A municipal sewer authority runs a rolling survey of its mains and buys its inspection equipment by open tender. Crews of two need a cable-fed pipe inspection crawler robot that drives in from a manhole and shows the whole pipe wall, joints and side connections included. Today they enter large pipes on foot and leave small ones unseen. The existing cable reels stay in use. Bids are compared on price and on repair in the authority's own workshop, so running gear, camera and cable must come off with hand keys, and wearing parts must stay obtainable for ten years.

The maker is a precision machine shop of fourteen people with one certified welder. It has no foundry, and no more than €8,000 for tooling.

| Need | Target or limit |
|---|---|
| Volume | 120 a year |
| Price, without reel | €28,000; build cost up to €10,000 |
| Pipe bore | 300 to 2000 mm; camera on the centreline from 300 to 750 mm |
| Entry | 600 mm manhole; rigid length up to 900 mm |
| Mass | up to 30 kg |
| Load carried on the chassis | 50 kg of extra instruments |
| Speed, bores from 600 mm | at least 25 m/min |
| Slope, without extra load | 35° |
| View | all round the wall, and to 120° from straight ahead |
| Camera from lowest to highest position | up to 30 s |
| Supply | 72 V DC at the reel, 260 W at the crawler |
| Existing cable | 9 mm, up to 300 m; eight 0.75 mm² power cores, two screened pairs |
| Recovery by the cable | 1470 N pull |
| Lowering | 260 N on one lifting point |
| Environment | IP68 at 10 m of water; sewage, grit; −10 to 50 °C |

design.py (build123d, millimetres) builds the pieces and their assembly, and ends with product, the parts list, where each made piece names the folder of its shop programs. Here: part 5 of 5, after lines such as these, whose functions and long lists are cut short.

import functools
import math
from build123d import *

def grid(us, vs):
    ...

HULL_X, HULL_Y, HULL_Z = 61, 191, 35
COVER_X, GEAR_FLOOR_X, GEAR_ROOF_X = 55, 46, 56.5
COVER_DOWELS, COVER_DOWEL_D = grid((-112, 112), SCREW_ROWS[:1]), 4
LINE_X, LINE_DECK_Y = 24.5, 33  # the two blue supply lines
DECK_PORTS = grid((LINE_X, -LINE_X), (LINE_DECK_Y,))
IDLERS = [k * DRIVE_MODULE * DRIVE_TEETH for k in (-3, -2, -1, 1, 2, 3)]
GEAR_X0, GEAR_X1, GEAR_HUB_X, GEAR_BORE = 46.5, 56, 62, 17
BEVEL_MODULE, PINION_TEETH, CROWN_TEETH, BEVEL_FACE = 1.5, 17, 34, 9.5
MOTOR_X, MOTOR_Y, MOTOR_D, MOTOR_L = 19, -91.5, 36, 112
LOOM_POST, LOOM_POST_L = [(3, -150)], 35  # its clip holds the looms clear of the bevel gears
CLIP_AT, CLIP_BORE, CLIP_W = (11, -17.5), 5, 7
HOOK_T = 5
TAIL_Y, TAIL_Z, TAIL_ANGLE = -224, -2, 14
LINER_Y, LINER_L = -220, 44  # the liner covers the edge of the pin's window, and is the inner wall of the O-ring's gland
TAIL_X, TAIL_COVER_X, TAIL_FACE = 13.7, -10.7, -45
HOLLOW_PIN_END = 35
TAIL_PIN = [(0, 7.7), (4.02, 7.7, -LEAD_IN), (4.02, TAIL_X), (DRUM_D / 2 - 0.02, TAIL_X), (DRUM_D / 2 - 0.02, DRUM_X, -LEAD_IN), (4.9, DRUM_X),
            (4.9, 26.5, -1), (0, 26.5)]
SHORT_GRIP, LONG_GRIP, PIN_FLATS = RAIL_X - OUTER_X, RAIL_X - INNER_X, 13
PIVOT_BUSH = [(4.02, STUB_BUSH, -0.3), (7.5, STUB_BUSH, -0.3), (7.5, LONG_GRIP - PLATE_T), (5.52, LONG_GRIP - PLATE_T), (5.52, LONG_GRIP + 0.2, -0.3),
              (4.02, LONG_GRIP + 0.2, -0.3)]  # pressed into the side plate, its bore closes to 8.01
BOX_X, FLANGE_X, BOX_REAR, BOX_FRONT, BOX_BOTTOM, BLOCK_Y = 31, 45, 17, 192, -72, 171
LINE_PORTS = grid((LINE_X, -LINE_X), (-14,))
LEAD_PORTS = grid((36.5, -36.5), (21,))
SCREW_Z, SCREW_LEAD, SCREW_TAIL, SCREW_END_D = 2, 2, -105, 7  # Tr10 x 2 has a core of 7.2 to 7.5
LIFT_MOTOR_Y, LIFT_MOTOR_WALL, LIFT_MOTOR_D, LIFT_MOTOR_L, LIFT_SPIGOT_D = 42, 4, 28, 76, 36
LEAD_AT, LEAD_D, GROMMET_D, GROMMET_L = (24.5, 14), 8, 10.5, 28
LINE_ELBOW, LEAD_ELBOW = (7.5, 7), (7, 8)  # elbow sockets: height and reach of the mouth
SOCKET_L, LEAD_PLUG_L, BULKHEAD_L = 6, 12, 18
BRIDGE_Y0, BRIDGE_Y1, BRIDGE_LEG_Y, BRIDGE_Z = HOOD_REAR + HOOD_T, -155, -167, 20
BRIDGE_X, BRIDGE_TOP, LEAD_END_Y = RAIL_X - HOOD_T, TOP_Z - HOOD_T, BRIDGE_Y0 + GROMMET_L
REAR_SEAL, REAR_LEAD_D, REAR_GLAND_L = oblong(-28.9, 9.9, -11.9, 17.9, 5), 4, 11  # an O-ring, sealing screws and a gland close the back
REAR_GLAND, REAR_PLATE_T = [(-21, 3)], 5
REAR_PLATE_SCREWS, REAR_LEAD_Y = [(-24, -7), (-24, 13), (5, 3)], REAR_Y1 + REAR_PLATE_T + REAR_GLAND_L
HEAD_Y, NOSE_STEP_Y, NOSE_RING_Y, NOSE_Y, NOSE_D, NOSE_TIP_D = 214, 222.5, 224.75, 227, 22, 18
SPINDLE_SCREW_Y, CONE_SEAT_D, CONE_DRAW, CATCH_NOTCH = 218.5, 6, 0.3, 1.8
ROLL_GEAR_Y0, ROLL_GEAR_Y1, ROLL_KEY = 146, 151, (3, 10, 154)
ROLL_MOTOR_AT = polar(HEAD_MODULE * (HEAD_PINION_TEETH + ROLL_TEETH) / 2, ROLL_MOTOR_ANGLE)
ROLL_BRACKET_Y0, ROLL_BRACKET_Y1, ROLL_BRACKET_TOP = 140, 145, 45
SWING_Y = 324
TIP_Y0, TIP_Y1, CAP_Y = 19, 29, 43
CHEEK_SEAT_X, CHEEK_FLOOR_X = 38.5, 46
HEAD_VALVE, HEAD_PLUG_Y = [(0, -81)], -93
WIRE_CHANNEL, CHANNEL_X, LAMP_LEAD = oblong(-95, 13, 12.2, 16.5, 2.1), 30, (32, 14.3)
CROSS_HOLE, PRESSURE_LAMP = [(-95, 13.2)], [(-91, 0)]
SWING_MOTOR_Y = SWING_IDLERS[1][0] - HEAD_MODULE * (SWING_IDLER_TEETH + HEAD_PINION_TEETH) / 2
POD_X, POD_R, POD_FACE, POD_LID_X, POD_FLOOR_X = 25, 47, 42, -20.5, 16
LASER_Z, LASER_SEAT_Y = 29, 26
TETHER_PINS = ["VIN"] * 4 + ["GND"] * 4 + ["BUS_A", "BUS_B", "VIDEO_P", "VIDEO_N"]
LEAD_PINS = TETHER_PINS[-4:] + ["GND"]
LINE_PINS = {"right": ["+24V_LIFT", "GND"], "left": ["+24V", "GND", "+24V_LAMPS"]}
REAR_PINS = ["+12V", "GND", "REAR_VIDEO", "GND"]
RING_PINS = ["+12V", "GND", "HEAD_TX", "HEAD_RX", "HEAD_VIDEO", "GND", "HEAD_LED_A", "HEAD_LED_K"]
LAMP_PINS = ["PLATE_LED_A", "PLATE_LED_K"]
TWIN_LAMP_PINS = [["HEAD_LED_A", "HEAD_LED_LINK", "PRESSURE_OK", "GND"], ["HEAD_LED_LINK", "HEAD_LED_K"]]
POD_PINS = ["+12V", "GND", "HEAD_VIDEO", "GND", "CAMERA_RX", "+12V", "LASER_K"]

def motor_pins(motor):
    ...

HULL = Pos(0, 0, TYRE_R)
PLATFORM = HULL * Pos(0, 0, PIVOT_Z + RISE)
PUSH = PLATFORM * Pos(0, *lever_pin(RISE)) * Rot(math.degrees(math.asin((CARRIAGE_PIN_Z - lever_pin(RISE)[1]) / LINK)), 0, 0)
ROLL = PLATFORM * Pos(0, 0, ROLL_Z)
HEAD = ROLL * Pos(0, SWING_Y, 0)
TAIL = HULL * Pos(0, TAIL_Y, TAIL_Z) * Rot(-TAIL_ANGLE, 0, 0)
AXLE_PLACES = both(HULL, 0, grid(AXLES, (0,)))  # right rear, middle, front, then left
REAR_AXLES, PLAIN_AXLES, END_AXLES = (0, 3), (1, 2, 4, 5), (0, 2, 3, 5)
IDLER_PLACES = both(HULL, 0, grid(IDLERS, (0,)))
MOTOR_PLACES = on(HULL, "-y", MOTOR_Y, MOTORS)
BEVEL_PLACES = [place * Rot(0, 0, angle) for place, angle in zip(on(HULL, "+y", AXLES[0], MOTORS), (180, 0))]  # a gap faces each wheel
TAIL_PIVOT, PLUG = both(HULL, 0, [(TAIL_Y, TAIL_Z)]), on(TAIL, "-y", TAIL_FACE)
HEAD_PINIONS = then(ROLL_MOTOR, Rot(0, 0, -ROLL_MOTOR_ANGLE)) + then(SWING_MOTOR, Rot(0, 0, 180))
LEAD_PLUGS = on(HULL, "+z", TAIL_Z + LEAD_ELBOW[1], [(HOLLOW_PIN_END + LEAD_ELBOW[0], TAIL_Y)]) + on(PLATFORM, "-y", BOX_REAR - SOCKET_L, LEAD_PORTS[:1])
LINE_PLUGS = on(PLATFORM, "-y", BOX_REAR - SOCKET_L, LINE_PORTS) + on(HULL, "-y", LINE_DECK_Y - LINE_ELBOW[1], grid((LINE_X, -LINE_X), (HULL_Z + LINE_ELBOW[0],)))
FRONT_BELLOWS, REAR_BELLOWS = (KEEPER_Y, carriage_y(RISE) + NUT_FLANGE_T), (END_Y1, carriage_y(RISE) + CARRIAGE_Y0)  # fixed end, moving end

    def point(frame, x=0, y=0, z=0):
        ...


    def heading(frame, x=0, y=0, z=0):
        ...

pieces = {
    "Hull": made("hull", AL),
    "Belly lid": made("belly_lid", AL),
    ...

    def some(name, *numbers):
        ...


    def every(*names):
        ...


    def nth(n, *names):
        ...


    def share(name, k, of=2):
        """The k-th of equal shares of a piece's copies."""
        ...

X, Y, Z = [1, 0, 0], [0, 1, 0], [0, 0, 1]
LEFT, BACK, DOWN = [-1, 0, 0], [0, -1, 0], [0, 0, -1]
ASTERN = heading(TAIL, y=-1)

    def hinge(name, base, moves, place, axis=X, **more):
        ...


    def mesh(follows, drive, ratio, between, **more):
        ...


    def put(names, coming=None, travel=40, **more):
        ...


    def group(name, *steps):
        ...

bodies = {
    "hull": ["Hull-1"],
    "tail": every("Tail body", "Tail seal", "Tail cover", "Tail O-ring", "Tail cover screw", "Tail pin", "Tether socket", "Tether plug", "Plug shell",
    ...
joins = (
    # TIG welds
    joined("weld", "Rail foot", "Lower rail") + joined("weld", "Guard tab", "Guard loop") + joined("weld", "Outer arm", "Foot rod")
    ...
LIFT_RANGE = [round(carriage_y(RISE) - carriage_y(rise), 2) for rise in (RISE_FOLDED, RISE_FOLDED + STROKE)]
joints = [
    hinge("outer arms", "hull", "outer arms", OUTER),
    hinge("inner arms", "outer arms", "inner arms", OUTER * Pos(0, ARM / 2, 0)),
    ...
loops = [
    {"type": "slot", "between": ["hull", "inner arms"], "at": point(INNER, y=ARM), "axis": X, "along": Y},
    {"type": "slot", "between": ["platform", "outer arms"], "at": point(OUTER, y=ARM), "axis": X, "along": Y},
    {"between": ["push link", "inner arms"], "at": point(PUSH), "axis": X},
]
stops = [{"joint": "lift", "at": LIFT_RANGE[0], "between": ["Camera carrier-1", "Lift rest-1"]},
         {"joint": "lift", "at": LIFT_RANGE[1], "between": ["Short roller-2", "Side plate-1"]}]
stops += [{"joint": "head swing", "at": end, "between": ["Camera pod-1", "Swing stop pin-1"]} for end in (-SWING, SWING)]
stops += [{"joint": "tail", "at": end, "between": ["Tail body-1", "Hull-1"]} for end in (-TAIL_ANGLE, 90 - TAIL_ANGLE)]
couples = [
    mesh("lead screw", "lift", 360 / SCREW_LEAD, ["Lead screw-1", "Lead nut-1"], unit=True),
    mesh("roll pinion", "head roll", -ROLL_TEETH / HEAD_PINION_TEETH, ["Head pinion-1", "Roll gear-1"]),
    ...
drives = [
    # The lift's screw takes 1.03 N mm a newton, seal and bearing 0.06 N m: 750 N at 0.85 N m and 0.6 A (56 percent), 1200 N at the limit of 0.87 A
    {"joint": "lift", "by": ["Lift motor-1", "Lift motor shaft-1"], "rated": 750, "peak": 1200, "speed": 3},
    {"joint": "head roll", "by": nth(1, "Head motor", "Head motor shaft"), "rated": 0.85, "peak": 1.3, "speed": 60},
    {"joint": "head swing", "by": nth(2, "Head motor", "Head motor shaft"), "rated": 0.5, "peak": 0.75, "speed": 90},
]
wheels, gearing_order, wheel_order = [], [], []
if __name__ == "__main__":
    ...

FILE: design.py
    for side, (hand, out) in enumerate((("right", X), ("left", LEFT))):
        row, inward = [], [-out[0], 0, 0]
        for station, where in enumerate(("rear", "middle", "front")):
            k, name = 3 * side + station, f"{hand} {where} wheel"
            axle = f"Drive axle-{side + 1}" if k in REAR_AXLES else f"Axle-{PLAIN_AXLES.index(k) + 1}"
            inboard, outboard = (nth(k + 1, f"{bearing} bearing outer ring", f"{bearing} bearing inner ring") for bearing in ("Inboard", "Outboard"))
            gear, gear_key, wheel_key, hub, tread, washer, end_screw = on_axle = nth(k + 1, "Axle gear", "Gear key", "Wheel key", "Wheel hub", "Small tread",
                                                                                     "Wheel washer", "Wheel screw with thread lock")
            bodies[name] = [axle, inboard[1], outboard[1]] + on_axle
            joints.append(hinge(name, "hull", name, AXLE_PLACES[k] * Pos(0, 0, HULL_X)))
            joins += [[copy, axle, "press"] for copy in (inboard[1], outboard[1], gear)]
            row.append((name, gear))
            gearing_order += [group(f"{name} axle", put(axle), put(gear_key, Y), put(gear, inward), put(inboard, inward), put(outboard, out, 50),
                                    *[put(f"Bevel key-{side + 1}", Y)] * (k in REAR_AXLES)),
                              *[put(f"Bevel wheel-{side + 1}", DOWN, 70)] * (k in REAR_AXLES),  # the rear axle is pushed through it
                              put(f"@{name} axle", out)]
            pins = share("Wheel drive pin", END_AXLES.index(k), 4) if k in END_AXLES else []
            joins += [[pin, hub, "press"] for pin in pins]
            wheel_order += [put(wheel_key, Y, 10), group(f"{name} small", put(hub), put(tread, out), *[put(pin, out) for pin in pins]), put(f"@{name} small", out, 60)]
            if k in END_AXLES:
                n = END_AXLES.index(k)
                extender, inner_rim, spoked_rim, tyre, valve = large = nth(n + 1, "Hub extender", "Inner rim", "Spoked rim", "Tyre", "Tyre valve")
                bodies[name] += large + pins + share("Rim bolt", n, 4)
                wheels.append([name, tyre])
                wheel_order += [group(f"{name} large", put(extender), put(inner_rim, out, 60), put([tyre, valve], out, 90), put(spoked_rim, out, 60),
                                      put(share("Rim bolt", n, 4), out, 60)), put(f"@{name} large", out)]
            wheel_order += [put(washer, out, 90), put(end_screw, out, 100)]
            for n in range(6 * side + 3 * station, 6 * side + min(3 * station + 3, 6)):
                idler = f"{hand} idler {n % 6 + 1}"
                bodies[idler] = nth(n + 1, "Idler gear", "Idler needle bearing")
                joints.append(hinge(idler, "hull", idler, IDLER_PLACES[n] * Pos(0, 0, GEAR_X0)))
                row.append((idler, bodies[idler][0]))
                gearing_order += [put(f"Idler pin-{n + 1}", out), group(idler, put(bodies[idler][0]), put(bodies[idler][1], out)), put(f"@{idler}", out)]
        couples += [mesh(b[0], a[0], -1, [b[1], a[1]]) for a, b in zip(row, row[1:])]
        driven, pinion = row[0][0], f"{hand} pinion"
        bevel, _, bevel_washer, bevel_screw = crown = nth(side + 1, "Bevel wheel", "Bevel key", "Bevel washer", "Bevel screw with thread lock")
        bodies[driven] += crown
        bodies[pinion] = nth(side + 1, "Bevel pinion", "Pinion key", "Pinion thrust washer", "Pinion circlip", "Drive motor shaft")
        joints.append(hinge(pinion, "hull", pinion, MOTOR_PLACES[side], Y))
        couples.append(mesh(pinion, driven, -out[0] * CROWN_TEETH / PINION_TEETH, [bodies[pinion][0], bevel]))
        drives.append({"joint": driven, "by": nth(side + 1, "Drive motor", "Drive motor shaft"), "rated": 14, "peak": 22, "speed": 264})
        gearing_order += [put(share("Gear cover dowel", side), out), put(f"Gear cover O-ring-{side + 1}", out, 70), put(f"Gear cover-{side + 1}", out, 70),
                          put(share("Gear cover screw", side), out)]
        for n in range(3 * side + 1, 3 * side + 4):
            gearing_order += [group(f"carrier {n}", put(f"Axle carrier-{n}"), put(f"Axle seal-{n}", inward), put(f"Axle dirt seal-{n}", out),
                                    put(f"Carrier O-ring-{n}", inward)), put(f"@carrier {n}", out, 70)]
        gearing_order += [put(share("Carrier screw", side), out)]
        gearing_order += [put(copy, path=[[off * inward[0], 0, 0], [0, 0, -70]]) for copy, off in ((bevel_washer, 2), (bevel_screw, 11))]
        joins.append([bevel, f"Drive axle-{side + 1}", "glue"])  # medium retaining compound keeps the key from hammering

    # ---- Order of assembly ----------------------------------------------------------------------------------------------------
    def from_both_sides(*names, travel=40):
        return [put(share(name, side), out, travel) for name in names for side, out in enumerate((X, LEFT))]

    passage_order = [
        put("Passage O-ring-1", BACK), put("Right tail bracket-1", BACK), put(share("Tail bracket screw", 0), X), put("Hollow pin-1", X),
        put("Passage liner-1", path=[[0, LINER_L + 1, 0], [-10, 0, 0], [0, 0, -50]]),
    ]
    hull_order = [
        group("motors", put("Motor bulkhead-1"), put(some("Pinion needle bearing", 1, 3), BACK, 60), put(some("Pinion needle bearing", 2, 4), Y),
              put(every("Pinion thrust washer"), BACK, 60), put(every("Bevel pinion"), BACK, 80), put(every("Pinion circlip"), in_place="opened"),
              *[step for n in (1, 2) for step in (group(f"motor {n}", put(nth(n, "Drive motor", "Drive motor shaft")), put(f"Motor adapter-{n}", BACK),
                                                        put(share("Drive motor screw", n - 1), BACK), put(f"Pinion key-{n}", heading(BEVEL_PLACES[n - 1], x=1), 8)),
                                                  put(f"@motor {n}", Y))],
              put(every("Adapter screw"), Y, 125)),
        put("@motors", path=[[0, 12, 0], [0, 0, -70]]), put(every("Bulkhead dowel"), DOWN, 70), put(every("Bulkhead screw", "Bulkhead tie screw", "Loom post"), DOWN, 70),
        put(every("Deck socket", "Lift rest") + ["Fill valve-1"], Z), put("Post shim-1", DOWN, 70), put("Board post-1", DOWN, 70),
        put("Drive board-1", DOWN), put(every("Drive board screw"), DOWN), put("Lead elbow-1", X),
        group("tail", put("Tail body-1"), put("Tail seal-1", X), put("Tether socket-1", ASTERN)), put("@tail", LEFT),
        put("Tail O-ring-1", LEFT), group("tail cover", put("Tail cover-1"), put("Tail pin-1", LEFT)), put("@tail cover", LEFT), put(every("Tail cover screw"), LEFT),
        put("Left tail bracket-1", LEFT), put(share("Tail bracket screw", 1), LEFT),
        group("tail clamp", put("Tail clamp screw-1"), put("Tail lock nut-1", DOWN)), put("@tail clamp", Z),
        put("Loom clip-1", DOWN), put("Loom clip screw-1", DOWN), put("Belly O-ring-1", DOWN), put("Belly lid-1", DOWN), put(every("Belly screw"), DOWN),
        group("guard", put("Guard loop-1"), *from_both_sides("Guard tab")), put("@guard", Y, 70), put(share("Guard screw", 0), LEFT, 15), put(share("Guard screw", 1), X, 15),
    ]
    pod_order = [
        put("Camera pod-1"), put("Window O-ring-1", Y), put("Front window-1", Y), put("Window frame-1", Y),
        put(every("Laser"), Y), put(every("Laser cover"), Y), put(every("Laser cover screw"), Y),
        put("Zoom camera-1", LEFT, 50), put(every("Camera screw"), X), group("pod lid", put("Pod lid-1"), put("Pod O-ring-1", X)), put("@pod lid", LEFT),
        put(every("Pod lid screw"), LEFT),
    ]
    head_order = [
        put("Fork-1"), *from_both_sides("Swing seal", "Swing back-up ring"),
        *[put(nth(n, "Swing bearing outer ring", "Swing bearing inner ring"), out) for n, out in ((1, X), (2, LEFT))],
        group("pod", *pod_order), put("@pod", Y, 90), put(every("Thrust washer"), Y, 70), put("Swing shaft-1", X),
        put("Wire trunnion-1", LEFT), put("Swing stop pin-1", X),
        put(nth(2, "Head motor", "Head motor shaft"), LEFT, 100), put(share("Head motor screw", 1), X), put("Head pinion-2", X), put("Pinion set screw-2", DOWN),
        put(every("Swing idler pin"), X), put("Swing idler-1", X), put("Swing idler-2", X),
        put("Head plug-1", BACK), put("Fill valve-3", Z),
        *[step for n in (1, 2) for step in (group(f"lamp cap {n}", put(f"Lamp cap-{n}"), put(f"Twin lamp-{n}", BACK)), put(f"@lamp cap {n}", Y))],
        put(every("Lamp cap screw"), Y), *from_both_sides("Fork plug screw"),
        put(some("Board spacer", 4, 5), LEFT), put("Head board-1", LEFT), put(some("Board screw", 4, 5), LEFT), *from_both_sides("Cheek O-ring"),
        group("right cheek", put("Cheek cover-1"), put("Pressure lamp-1", LEFT)), put("@right cheek", X),
        group("left cheek", put("Cheek cover-2"), put("Cheek plug-1", X)), put("@left cheek", LEFT), *from_both_sides("Cheek screw"),
    ]
    carrier_order = [
        put("Camera carrier-1"),
        # The bearings go onto the spindle on the bench, the rear one up to the spacer; the unit is pressed in by its front outer ring
        group("roll spindle", put("Roll spindle-1"), put(nth(2, "Roll bearing outer ring", "Roll bearing inner ring"), BACK, 60), put("Roll spacer-1", BACK, 60),
              put(nth(1, "Roll bearing outer ring", "Roll bearing inner ring"), BACK)),
        put("@roll spindle", Y, 60),
        group("lamp plate", put("Lamp plate-1"), put("Roll seal-1", BACK), put("Roll dirt seal-1", Y), put(every("Lamp plate O-ring", "Lamp wire O-ring"), BACK),
              put("Lamp board-1", Y)),
        put("@lamp plate", Y), put(every("Lamp plate screw"), Y), put("Head key-1", X, 10), group("bezel", put("Lamp bezel-1"), put(every("Lamp lens"), BACK)),
        put("@bezel", Y), put(every("Bezel screw"), Y), put("Spindle O-ring-1", Y),
        put("Roll key-1", path=[[4, 0, 0], [0, -15, 0], [0, 0, 80]]), put("Roll gear-1", path=[[0, -22, 0], [0, 0, 90]]), put("Roll circlip-1", in_place="opened"),
        group("roll drive", put("Roll bracket-1"), put(nth(1, "Head motor", "Head motor shaft"), BACK), put(share("Head motor screw", 0), Y), put("Head pinion-1", Y),
              put("Pinion set screw-1", heading(HEAD_PINIONS[0], y=1), 20), put(every("Slip ring", "Slip ring rotor"), BACK), put(every("Slip ring screw"), BACK)),
        put("@roll drive", path=[[0, -14, 0], [0, 0, 90]]), put(every("Roll bracket screw"), Z), put("Head socket-1", Y),
        put("Fill valve-2", DOWN), put(every("Carrier socket", "Lead socket", "Lead penetrator"), BACK), put("Flange O-ring-1", BACK),
        group("lift screw", put("Screw coupling-1"), put("Lead screw-1", BACK), put("Coupling pin-1", X),
              put(every("Thrust bearing outer ring", "Thrust bearing inner ring"), Y), put("Thrust circlip-1", in_place="opened")),
        group("lift motor", put("Motor flange-1"), put(every("Lift motor", "Lift motor shaft"), Y), put(every("Lift motor screw"), BACK), put("@lift screw", BACK),
              put("Coupling set screw-1", X)),
        put("@lift motor", BACK, 110), put("Keeper O-ring-1", BACK, 130),
        group("keeper", put("Bearing keeper-1"), put("Lift shaft seal-1", Y), put("Lift back-up ring-1", Y)),
        put("@keeper", BACK, 130), put(every("Flange screw"), BACK),
        put(some("Board spacer", 1, 2, 3), Z), put("Lift board-1", Z), put(some("Board screw", 1, 2, 3), Z),
        put(every("Guide rod"), BACK), put("Front bellows-1", BACK, 120),
        group("carriage", put("Lift carriage-1"), put(share("Guide bush", 0), BACK), put(share("Guide bush", 1), Y), put("Lead nut-1", Y),
              put(every("Lead nut screw"), Y), put("Push link-1", DOWN), put("Carriage pin-1", X), put("Link set screw-1", Y)),
        put("@carriage", BACK, 100), put("Rear bellows-1", BACK, 70), put("End block-1", BACK, 20),
        put("Platform O-ring-1", Z), put("Platform-1", Z), put(every("Platform screw", "End block screw"), Z),
    ]
    rear_order = [
        put("Rear camera housing-1"), put("Rear window-1", Y), put(every("Rear lamp window"), BACK), put("Rear camera-1", Y), put("Rear O-ring-1", Y),
        put("Rear camera plate-1", Y), put(every("Rear plate screw"), Y), put("Rear gland-1", Y),
    ]
    scissor_order = [
        group("outer frame", put("Outer arm-1"), put(every("Foot rod", "Brace rod"), LEFT), put("Outer arm-2", LEFT)), put("@outer frame"),
        group("inner frame", put("Lever rod-1"), put("Lift lever-1", X, 50), *from_both_sides("Inner arm", "Long pin"), put("Lever bush-1", X, 15),
              put("Short roller-5", X), put("Short roller-6", LEFT), put("Pin shim-5", X), put("Pin shim-6", LEFT)),
        put("@inner frame", path=[[0, 0, 100], [0, 330, 0]]), put("Short pin-5", LEFT, 20), put("Short pin-6", X, 20),
    ]

    lift_order = [
        *scissor_order, put(some("Pin shim", 1, 2), X), put(some("Pin shim", 3, 4), LEFT),
        put(some("Short roller", 1, 2) + ["Long roller-1"], X), put(some("Short roller", 3, 4) + ["Long roller-2"], LEFT),
        *[step for k, out in enumerate((X, LEFT)) for step in (group(f"rail {k + 1}", put(f"Lower rail-{k + 1}"), put(share("Rail foot", k), DOWN)), put(f"@rail {k + 1}", out))],
        group("camera carrier", *carrier_order), put("@camera carrier", path=[[0, 30, 0], [0, 0, 120]]), put("Lever pin-1", X, 19),
        put("Link set screw-2", heading(PUSH, z=-1), 15),
        *[step for n, out, inward in ((1, X, LEFT), (2, LEFT, X))
          for step in (group(f"side plate {n}", put(f"Side plate-{n}"), put(f"Pivot bush-{n}", inward)), put(f"@side plate {n}", out))],
        put(some("Side plate screw", 1, 2, 5, 6), X), put(some("Side plate screw", 3, 4, 7, 8), LEFT), put("Test port plug-1", BACK, 15),
        put(some("Short pin", 1, 2) + some("Pin cap", 1, 2), X), put(some("Short pin", 3, 4) + some("Pin cap", 3, 4), LEFT),
        put("Rear bridge-1", Z, 60), put(every("Spine screw"), Z), *from_both_sides("Bridge screw"),
        group("rear camera", *rear_order), put("@rear camera", BACK, 60), put(every("Rear housing screw"), Z),
    ]
    order = [
        put("Hull-1"), *from_both_sides("Core plug"), *passage_order, *gearing_order, *hull_order, put(share("Line plug", 1), BACK), group("lift", *lift_order), put("@lift", Z),
        put(some("Rail screw", 1, 3), path=[[0, 0, 13], [0, -25, 0], [0, 0, 30]]), put(some("Rail screw", 2, 4), Z), *from_both_sides("Lowering hook", "Hook screw"),
        put("Lead plug-1", Z, 15), put("Lead plug-2", path=[[0, -60, 0], [0, 0, 40]]), put("Coiled lead-1", in_place="threaded"), put("Lead grommet-1", in_place="opened"),
        put(share("Line plug", 0), path=[[0, -25, 0], [0, 0, -60]]),
        put("Rear hood-1", Z), put("Hood screw-1", X), put("Hood screw-2", LEFT), put(some("Hood screw", 3, 4), BACK), put(some("Hood screw", 5, 6), Z),
        *wheel_order, group("head", *head_order), put("@head", Y), put("Spindle screw-1", Z), put("Spindle screw-2", DOWN), put("Head safety screw with thread lock-1", Z, 50),
        put("Tether plug-1", ASTERN), put("Plug shell-1", ASTERN, 50), put(every("Shell screw", "Shell lock screw"), LEFT, 20), put("Tether guard coil-1", ASTERN),
        put("Coil set screw-1", heading(TAIL, z=-1), 15), put("Tether sleeve-1", in_place="threaded"),
    ]

    # ---- Wiring ---------------------------------------------------------------------------------------------------------------
    # 72 V, 4.8 A: from the reel's battery, its isolated step-up converter and its latching stop button, on eight cores of 0.75 mm2, to fuse F1 of the drive board.
    #   300 m of tether have 3.5 ohms: at the full 260 W, 55 V arrive. The bridges scale their duty to give the motors 48 V,
    #   and short the motors when these lift the supply past 80 V downhill.
    # 24 V: three short-circuit-proof converters of 1 A (1.25 at most) on the drive board, so that a stalled lift or a failed lamp leaves the cameras alive.
    #   The right blue line feeds the lift (0.6 A, 0.87 at most, J5 to lift board J7), the left one cameras (0.75 A) and lamps (0.65 A, J6 to J8).
    # 12 V, 1.5 A and 3.3 V, 0.1 A: made on each board that needs them; the head gets 12 V, 0.8 A at most, through the slip ring and its plug.
    # Video: a differential line driver on the lift board, coupled through capacitors, feeds a screened twisted pair in the coiled lead and the tether;
    #   the reel has the equalising receiver. RS485 has a pair of its own. Neither pair is tied to the crawler's ground.
    # Drive motors and encoders: two MOSFET bridges that comparators limit to 3.3 A (22 N m), on 5 A plugs, drive board J3 and J4.
    # Lift and roll motors and encoders: two DRV8871 limited to 0.87 and 0.38 A, lift board J3 and J4. Swing motor and encoder: DRV8871, 0.38 A, head board J2.
    # Plate lamps: 0.33 A from lift board J6. Fork lamps: 0.67 A through the slip ring, head board J4 and J5. Rear camera: lift board J2.
    # Zoom camera and lasers: head board J3. The lead screw locks itself, so the lift needs no brake; the drive motors still lack theirs.
    # Lift and swing creep to their stops for their zero. Drive board and head board each have a tilt sensor: the two give the roll's zero.
    # Hull, camera carrier and head are sealed apart, each filled with dry gas to 0.7 bar. The board in each has a pressure sensor:
    #   all three readings go to the terminal, and the green lamp is lit only while all three are good.
    COLOURS = ["red", "black", "orange", "brown", "yellow", "green", "blue", "violet", "grey", "white", "pink", "turquoise"]

    def end(copy, by, frame, at, out, row=None, pitch=0.9):
        return {"on": copy, "by": by, "at": point(frame, *at), "out": heading(frame, *out), **({"row": heading(frame, *row), "pitch": pitch} if row else {})}

    def plug(board, n, **more):
        return {"board": f"{board} board-1", "ref": f"J{n}", **more}

    def led_by(frame, *points):
        return [point(frame, *p) for p in points]

    def wires(nets, gauge, amps, to="unit", first=0):
        """One wire to each pin; amps: the currents of the first pins."""
        return [[net, f"board.{first + k + 1}", f"{to}.{k + 1}", f"AWG{gauge} PTFE {COLOURS[first + k]}", (*amps, *[0.02] * 12)[k]] for k, net in enumerate(nets)]

    def loom(name, after, unit_end, board_end, cores, length, points, **more):
        return {"name": name, "after": after, "ends": {"unit": unit_end, "board": board_end}, "runs": [["unit", length, *points, "board"]], "wires": cores, **more}

    def clipped(aside):
        return {"clip": {"by": "Loom clip-1", "at": point(HULL, CLIP_AT[0] + aside, LOOM_POST[0][1], CLIP_AT[1]), "along": Y, "after": "Loom clip-1"}}

    def cable(kind, d, nets=(), amps=()):
        cores = [[net, str(k + 1), str(k + 1), COLOURS[k] + " 0.25 mm2" * (net in LEAD_PINS[:4]), (*amps, *[0.02] * 12)[k]] for k, net in enumerate(nets)]
        return [{"kind": kind, "d": d, "from": "a", "to": "b", **({"cores": cores} if cores else {})}]

    THREADED = dict(fitted_in_place=True)
    LASERS = [(1, "upper", 1), (2, "lower", -1)]
    LINES = [(1, "right", 1), (2, "left", -1)]
    TETHER_AMPS, LINE_AMPS, RING_AMPS = [1.2] * 8, (0.87, 1.1, 0.65), (0.8, 0.8, 0.02, 0.02, 0.02, 0.02, 0.67, 0.67)
    harnesses = [
        # Shell, coil and sleeve are threaded on before the tether is joined to the reel.
        # The tether only lies in its sleeve, and goes on for 120 to 300 m
        {"name": "Tether", "after": "Tether plug-1",
         "cables": cable("orange 12x0.75 PUR hybrid cable with aramid braid: eight power cores and two screened twisted pairs of 100 ohms", 9, TETHER_PINS, TETHER_AMPS),
         "ends": {"a": end("Tether plug-1", "mould", PLUG[0], (0, 0, 48), Z),
                  "b": {"by": "open", "body": "tail", "at": point(PLUG[0], 0, -78, 324), "out": heading(PLUG[0], 0, 0.405, -0.914)}},
         "holds": {"sleeve": {"by": "glue", "on": "Tether sleeve-1", "at": point(PLUG[0], 0, -10, 171), "along": heading(PLUG[0], 0, -0.405, 0.914)}},
         "runs": [["a", 125, point(PLUG[0], 0, 0, 125), "sleeve", 167.6, "b"]]},
        # Inside the housings, the two wires of each video and RS485 pair are twisted together
        loom("Tail", "@tail", end("Tether socket-1", "lead", TAIL, (0, TAIL_FACE + 6, 0), Y, Z, 1), plug("Drive", 1, **THREADED),
             wires(TETHER_PINS, 26, TETHER_AMPS)[:8] + wires(TETHER_PINS, 30, ())[8:], 150,
             led_by(TAIL, (-2, -24, 0), (-6, -9, 0), (-2, -1, 0), (8, 0, 0))
             + led_by(HULL, (16, -223.5, -1), (20, -217, -0.9), (20, -200, -0.9), (20, -176, -0.9), (13, -166, -8))
             + ["clip", 45, point(HULL, -8, -130, -24.5)], holds=clipped(-0.9)),
        loom("Hull lead", "Lead elbow-1", end("Lead elbow-1", "lead", HULL, (29, TAIL_Y, TAIL_Z), LEFT, Z, 1), plug("Drive", 2, **THREADED), wires(LEAD_PINS, 30, ()), 88,
             led_by(HULL, (23, -223, -3.5), (20, -217, -4), (20, -200, -4), (20, -176, -4), (16, -167, -13))
             + ["clip", 37, point(HULL, 14, -130, -24.5)], holds=clipped(1.7)),
        *[loom(f"{side} motor", "Drive board-1", end(f"Drive motor-{n}", "lead", HULL, (x, MOTOR_Y + MOTOR_L, 0), Y, X, 1.5), plug("Drive", n + 2, keyed="by its side"),
               wires(motor_pins(side.upper()), 22, (2.1, 2.1))[:2] + wires(motor_pins(side.upper()), 26, ())[2:], 47.5, led_by(HULL, (x, 31, -2), (x, 38, -12), (x, 36, -22)))
          for n, side, x in ((1, "Right", MOTOR_X), (2, "Left", -MOTOR_X))],
        *[loom(f"Deck supply, {side}", "Drive board-1", end(f"Deck socket-{n}", "lead", HULL, (*DECK_PORTS[n - 1], HULL_Z - 6), DOWN, X, 1.3),
               plug("Drive", 4 + n, keyed="by its side", **THREADED), wires(LINE_PINS[side], 24, LINE_AMPS), 88,
               led_by(HULL, (20 * s, 33, 18), (8 * s, 35, 8), (6 * s, 36, -15), (6 * s, 30, -26), (5 * s, 18, -26))) for n, side, s in LINES],
        # The straight end of the coiled lead, from the slot in the bridge to its plug
        {"name": "Platform lead", "after": "Lead grommet-1", "cables": cable("orange 5x0.25 PUR cable: two screened twisted pairs and drain wire", LEAD_D, LEAD_PINS),
         "ends": {"a": end("Lead grommet-1", "lead", PLATFORM, (LEAD_AT[0], LEAD_END_Y, LEAD_AT[1]), Y),
                  "b": end("Lead plug-2", "mould", LEAD_PLUGS[1], (0, 0, LEAD_PLUG_L), Z)},
         "runs": [["a", 157, *led_by(PLATFORM, (28.5, -130, 15), (34, -85, 19), (36.5, -30, 21)), "b"]]},
        {"name": "Rear camera lead", "after": "@rear camera", "cables": cable("black 4x0.14 PUR cable", REAR_LEAD_D, REAR_PINS, (0.25, 0.25)),
         "ends": {"a": end("Rear gland-1", "lead", PLATFORM, (REAR_GLAND[0][0], REAR_LEAD_Y, REAR_GLAND[0][1]), Y),
                  "b": end("Lead penetrator-1", "mould", PLATFORM, (LEAD_PORTS[1][0], BOX_REAR - BULKHEAD_L, LEAD_PORTS[1][1]), BACK) | THREADED},
         "runs": [["a", 143.5, *led_by(PLATFORM, (-23, -125, 3.5), (-30, -102, 8), (-36, -70, 15), (-37, -35, 20)), "b"]]},
        # The blue lines bring the platform its 24 V
        *[{"name": f"Blue line, {side}", "after": "Line plug-1", "cables": cable(f"blue {len(LINE_PINS[side])}x0.5 PUR robot cable", 6, LINE_PINS[side], LINE_AMPS),
           "ends": {name: end(f"Line plug-{k}", "mould", LINE_PLUGS[k - 1], (0, 0, LEAD_PLUG_L), Z) for name, k in (("a", n), ("b", n + 2))},
           "runs": [["a", 312, *led_by(HULL, (28 * s, -58, 215), (26 * s, -90, 138), (22 * s, -55, 60)), "b"]]} for n, side, s in LINES],
        *[loom(f"Carrier supply, {side}", "Lift board-1", end(f"Carrier socket-{n}", "lead", PLATFORM, (s * LINE_X, BOX_REAR + 5, LINE_PORTS[0][1]), Y, Z, 1.3),
               plug("Lift", 6 + n, keyed="by its side", **THREADED), wires(LINE_PINS[side], 24, LINE_AMPS), 72,
               led_by(PLATFORM, (24 * s, 36, -13), (23 * s, 42, 2), (16 * s, 44.5, 17), (7 * s, 47, 21))) for n, side, s in LINES],
        loom("Carrier lead", "Lift board-1", end("Lead socket-1", "lead", PLATFORM, (36.5, 24, 21), Y, X), plug("Lift", 1, **THREADED), wires(LEAD_PINS, 28, ()), 46,
             led_by(PLATFORM, (35, 33, 21), (26, 39, 23), (16, 46, 23))),
        loom("Rear video", "Lift board-1", end("Lead penetrator-1", "lead", PLATFORM, (-36.5, 24, 21), Y, X), plug("Lift", 2, **THREADED), wires(REAR_PINS, 26, (0.25, 0.25)), 45,
             led_by(PLATFORM, (-35, 33, 21), (-26, 39, 23), (-16, 46, 23))),
        loom("Lift motor", "Lift board-1", end("Lift motor-1", "lead", PLATFORM, (0, LIFT_MOTOR_Y + LIFT_MOTOR_L, SCREW_Z), Y, X), plug("Lift", 3, keyed="white sleeve"),
             wires(motor_pins("LIFT"), 26, (0.87, 0.87)), 44, led_by(PLATFORM, (1, 126, 3), (4, 133, 7), (4, 137, 14), (4, 133, 20.5))),
        loom("Roll motor", "Lift board-1", end("Head motor-1", "lead", ROLL, (ROLL_MOTOR_AT[0], 98, ROLL_MOTOR_AT[1] + 7), Z, Y), plug("Lift", 4, keyed="yellow sleeve"),
             wires(motor_pins("ROLL"), 28, (0.25, 0.25)), 70, led_by(PLATFORM, (19, 102, -1), (19, 128, 6), (18, 137, 14), (18, 133, 20.5))),
        loom("Slip ring stator", "Lift board-1", end("Slip ring-1", "lead", ROLL, (0, ROLL_BRACKET_Y0 - 18, 0), BACK, X), plug("Lift", 5),
             wires(RING_PINS, 28, RING_AMPS), 95,
             led_by(PLATFORM, (-2, 112, -35), (-8, 109, -24), (-11, 121, -11), (-10, 131, 5), (-9.5, 137, 14), (-9.5, 133, 20.5))),
        loom("Plate lamps", "@lamp plate", plug("Lamp", 1, out=BACK, after="Lamp board-1"), plug("Lift", 6, after="Lift board-1", **THREADED), wires(LAMP_PINS, 26, (0.33, 0.33)), 85,
             led_by(PLATFORM, (0, 190, 16.5), (0, 177, 17), (-11, 158, 20), (-22, 138, 21))),
        loom("Slip ring rotor", "@roll drive", end("Slip ring rotor-1", "lead", ROLL, (0, ROLL_BRACKET_Y0 + 10.1, 0), Y, Z, 0.8),
             end("Head socket-1", "solder", ROLL, (0, NOSE_Y - 12, 0), BACK, Z, 1.1) | THREADED, wires(RING_PINS, 28, RING_AMPS), 104.5, []),
        loom("Head plug", "Head board-1", end("Head plug-1", "lead", HEAD, (0, HEAD_PLUG_Y, 0), Y, Z, 0.8), plug("Head", 1, **THREADED),
             wires(RING_PINS, 28, RING_AMPS), 65, led_by(HEAD, (-5, -88, 2), (-14, -90, 3.5), (-24, -95.5, 3), (-38, -96, 5), (-42.5, -91, 6.5))),
        loom("Swing motor", "Head board-1", end("Head motor-2", "lead", HEAD, (-11, SWING_MOTOR_Y - 7, 0), BACK, X), plug("Head", 2, keyed="by its length"),
             wires(motor_pins("SWING"), 28, (0.25, 0.25)), 60, led_by(HEAD, (-13, -89, -3), (-24, -95, -4), (-38, -96, -5), (-42.5, -91, -5))),
        {"name": "Right lamp", "after": "Head board-1",
         "ends": {"board": plug("Head", 4, **THREADED), "unit": end("Twin lamp-1", "lead", HEAD, (LAMP_LEAD[0], TIP_Y1, LAMP_LEAD[1]), BACK, Z),
                  "signal": end("Pressure lamp-1", "solder", HEAD, (CHEEK_FLOOR_X - 0.8, *PRESSURE_LAMP[0]), LEFT, Y, 2) | THREADED},
         "holds": {"channel": {"by": "glue", "on": "Fork-1", "at": point(HEAD, 31.2, -38, 14.3), "along": BACK}, "fork": {"at": point(HEAD, 15, *CROSS_HOLE[0]), "along": LEFT}},
         "runs": [{"via": ["unit", 67.2, point(HEAD, 32, 8, 14.3), "channel", 72, *led_by(HEAD, (33, -86, 14.3), (31.5, -94, 13.6)), "fork"], "dressed": True},
                  ["signal", 45, *led_by(HEAD, (39, -93, 1), (38, -96, 9), (30, -95.5, 12.8)), "fork"],
                  ["fork", 80, *led_by(HEAD, (-24, -95, 13.2), (-39, -94, 14), (-43, -86, 13.5)), "board"]],
         "wires": wires(TWIN_LAMP_PINS[0][:2], 28, (0.67, 0.67)) + wires(TWIN_LAMP_PINS[0][2:], 30, (), "signal", 2)},
        loom("Left lamp", "Head board-1", end("Twin lamp-2", "lead", HEAD, (-LAMP_LEAD[0], TIP_Y1, LAMP_LEAD[1]), BACK, Z), plug("Head", 5, **THREADED),
             wires(TWIN_LAMP_PINS[1], 28, (0.67, 0.67)), 100, led_by(HEAD, (-32, 8, 14.3), (-33, -20, 14.3), (-40, -42, 11), (-42, -54, 6))),
        {"name": "Pod", "after": "Head board-1",
         "ends": {"board": plug("Head", 3, keyed="by its length", **THREADED), "unit": end("Zoom camera-1", "lead", HEAD, (-POD_FLOOR_X, 0, 0), LEFT, Y, 0.8),
                  **{name: end(f"Laser-{n}", "solder", HEAD, (0, LASER_SEAT_Y - 9, s * LASER_Z), BACK, X, 2) | {"after": f"Laser-{n}"} for n, name, s in LASERS}},
         "runs": [["board", 95, *led_by(HEAD, (-42, -52, -6), (-41, -28, -5), (-43, -8, 0), (-41, -1, 0), (-28, 0, 0)), "unit"],
                  *[["board", 141 + s, *led_by(HEAD, (-42, -52, s - 5), (-41, -28, s - 4), (-43, -8, 1.9 * s), (-41, -1, 1.9 * s), (-28, 0, 1.9 * s),
                                            (-18.5, 0, 2.4 * s), (-17.2, 1, 6 * s), (-17.4, 4, 13 * s), (-16, 8, 24 * s), (-4, 8, 29 * s)), name] for _, name, s in LASERS]],
         "wires": wires(POD_PINS[:5], 30, (0.33, 0.33)) + wires(POD_PINS[5:], 32, (), "upper", 5) + wires(POD_PINS[5:], 32, (), "lower", 5)},
    ]

    product = {
        "name": "Tethered pipe inspection crawler robot with scissor lift",
        "yearly": 120,
        "pieces": pieces, "bodies": bodies, "joins": joins, "joints": joints, "loops": loops, "stops": stops, "couples": couples, "drives": drives,
        # The coiled lead and the two bellows stretch from body to body as springs do, and carry no load
        "springs": [{"copy": "Coiled lead-1", "from": ["hull", point(HULL, HOLLOW_PIN_END + LEAD_ELBOW[0], TAIL_Y, TAIL_Z + LEAD_ELBOW[1] + LEAD_PLUG_L)],
                     "to": ["platform", point(PLATFORM, LEAD_AT[0], BRIDGE_Y0, LEAD_AT[1])]},
                    *[{"copy": copy, "from": ["platform", point(PLATFORM, 0, fixed, SCREW_Z)], "to": ["carriage", point(PLATFORM, 0, moving, SCREW_Z)]}
                      for copy, (fixed, moving) in (("Front bellows-1", FRONT_BELLOWS), ("Rear bellows-1", REAR_BELLOWS))]],
        "rolls": {"along": Y, "wheels": wheels},
        "tools": [{"on": "Camera pod-1", "at": point(HEAD, y=POD_FACE), "payload_kg": 0}],  # the camera is the tool; the rated 50 kg go on the chassis
        "carries": [{"on": ["Hull-1"], "newtons": 490}],
        "harnesses": harnesses,
        "order": order,
        "show": [
            {"move": {"lift": LIFT_RANGE[0]}, "seconds": 1},
            {"light": True, "move": {"roll": 400}, "seconds": 1.5},
            {"move": {"lift": LIFT_RANGE[1]}, "seconds": 1.5},
            {"move": {"head swing": 90}, "seconds": 0.7},
            {"move": {"head roll": 360}, "seconds": 2, "steady": True},
            {"move": {"head swing": 0, "lift": 0}, "seconds": 0.8},
        ],
        "spec": {"grams": 25400, "volts": 72, "watts": 260, "ip": 68, "use": "outdoor, wet", "celsius": [-10, 50],
                 "loads": [{"on": "Tether socket-1", "newtons": 1470, "way": ASTERN},
                           {"on": "Lowering hook-1", "newtons": 260, "way": Z, "at": point(HULL, HULL_X + HOOK_T / 2, 137, 97)}]},
        "tolerances": {"Tail pin": {"features": [{"at": [TAIL_PIN[1][0], 0, TAIL_X - 2], "size": "h6"}]},
                       "Pivot bush": {"features": [{"at": [PIVOT_BUSH[3][0], 0, LONG_GRIP - 2], "size": "h6"}]},
                       # The dowels bring the cover's eyes in line with the idlers' seats
                       "Hull": {"features": [{"at": [s * x, y, z], "size": "H7", "position": 0.03} for s in (1, -1)
                                             for x, holes in ((GEAR_FLOOR_X - 3, grid(IDLERS, (0,))), (COVER_X - 3, COVER_DOWELS)) for y, z in holes]},
                       "Gear cover": {"features": [{"at": [GEAR_ROOF_X + 2, y, z], "size": "H7", "position": 0.045} for y, z in grid(IDLERS, (0,)) + COVER_DOWELS[:1]]},
                       "Fork": {"features": [{"at": [0, SPINDLE_SCREW_Y - SWING_Y, 0], "d": NOSE_D, "size": "H7"}]},
                       "Roll gear": {"features": [{"at": [0, 0, ROLL_GEAR_Y1], "size": "H7"}]}},
    }
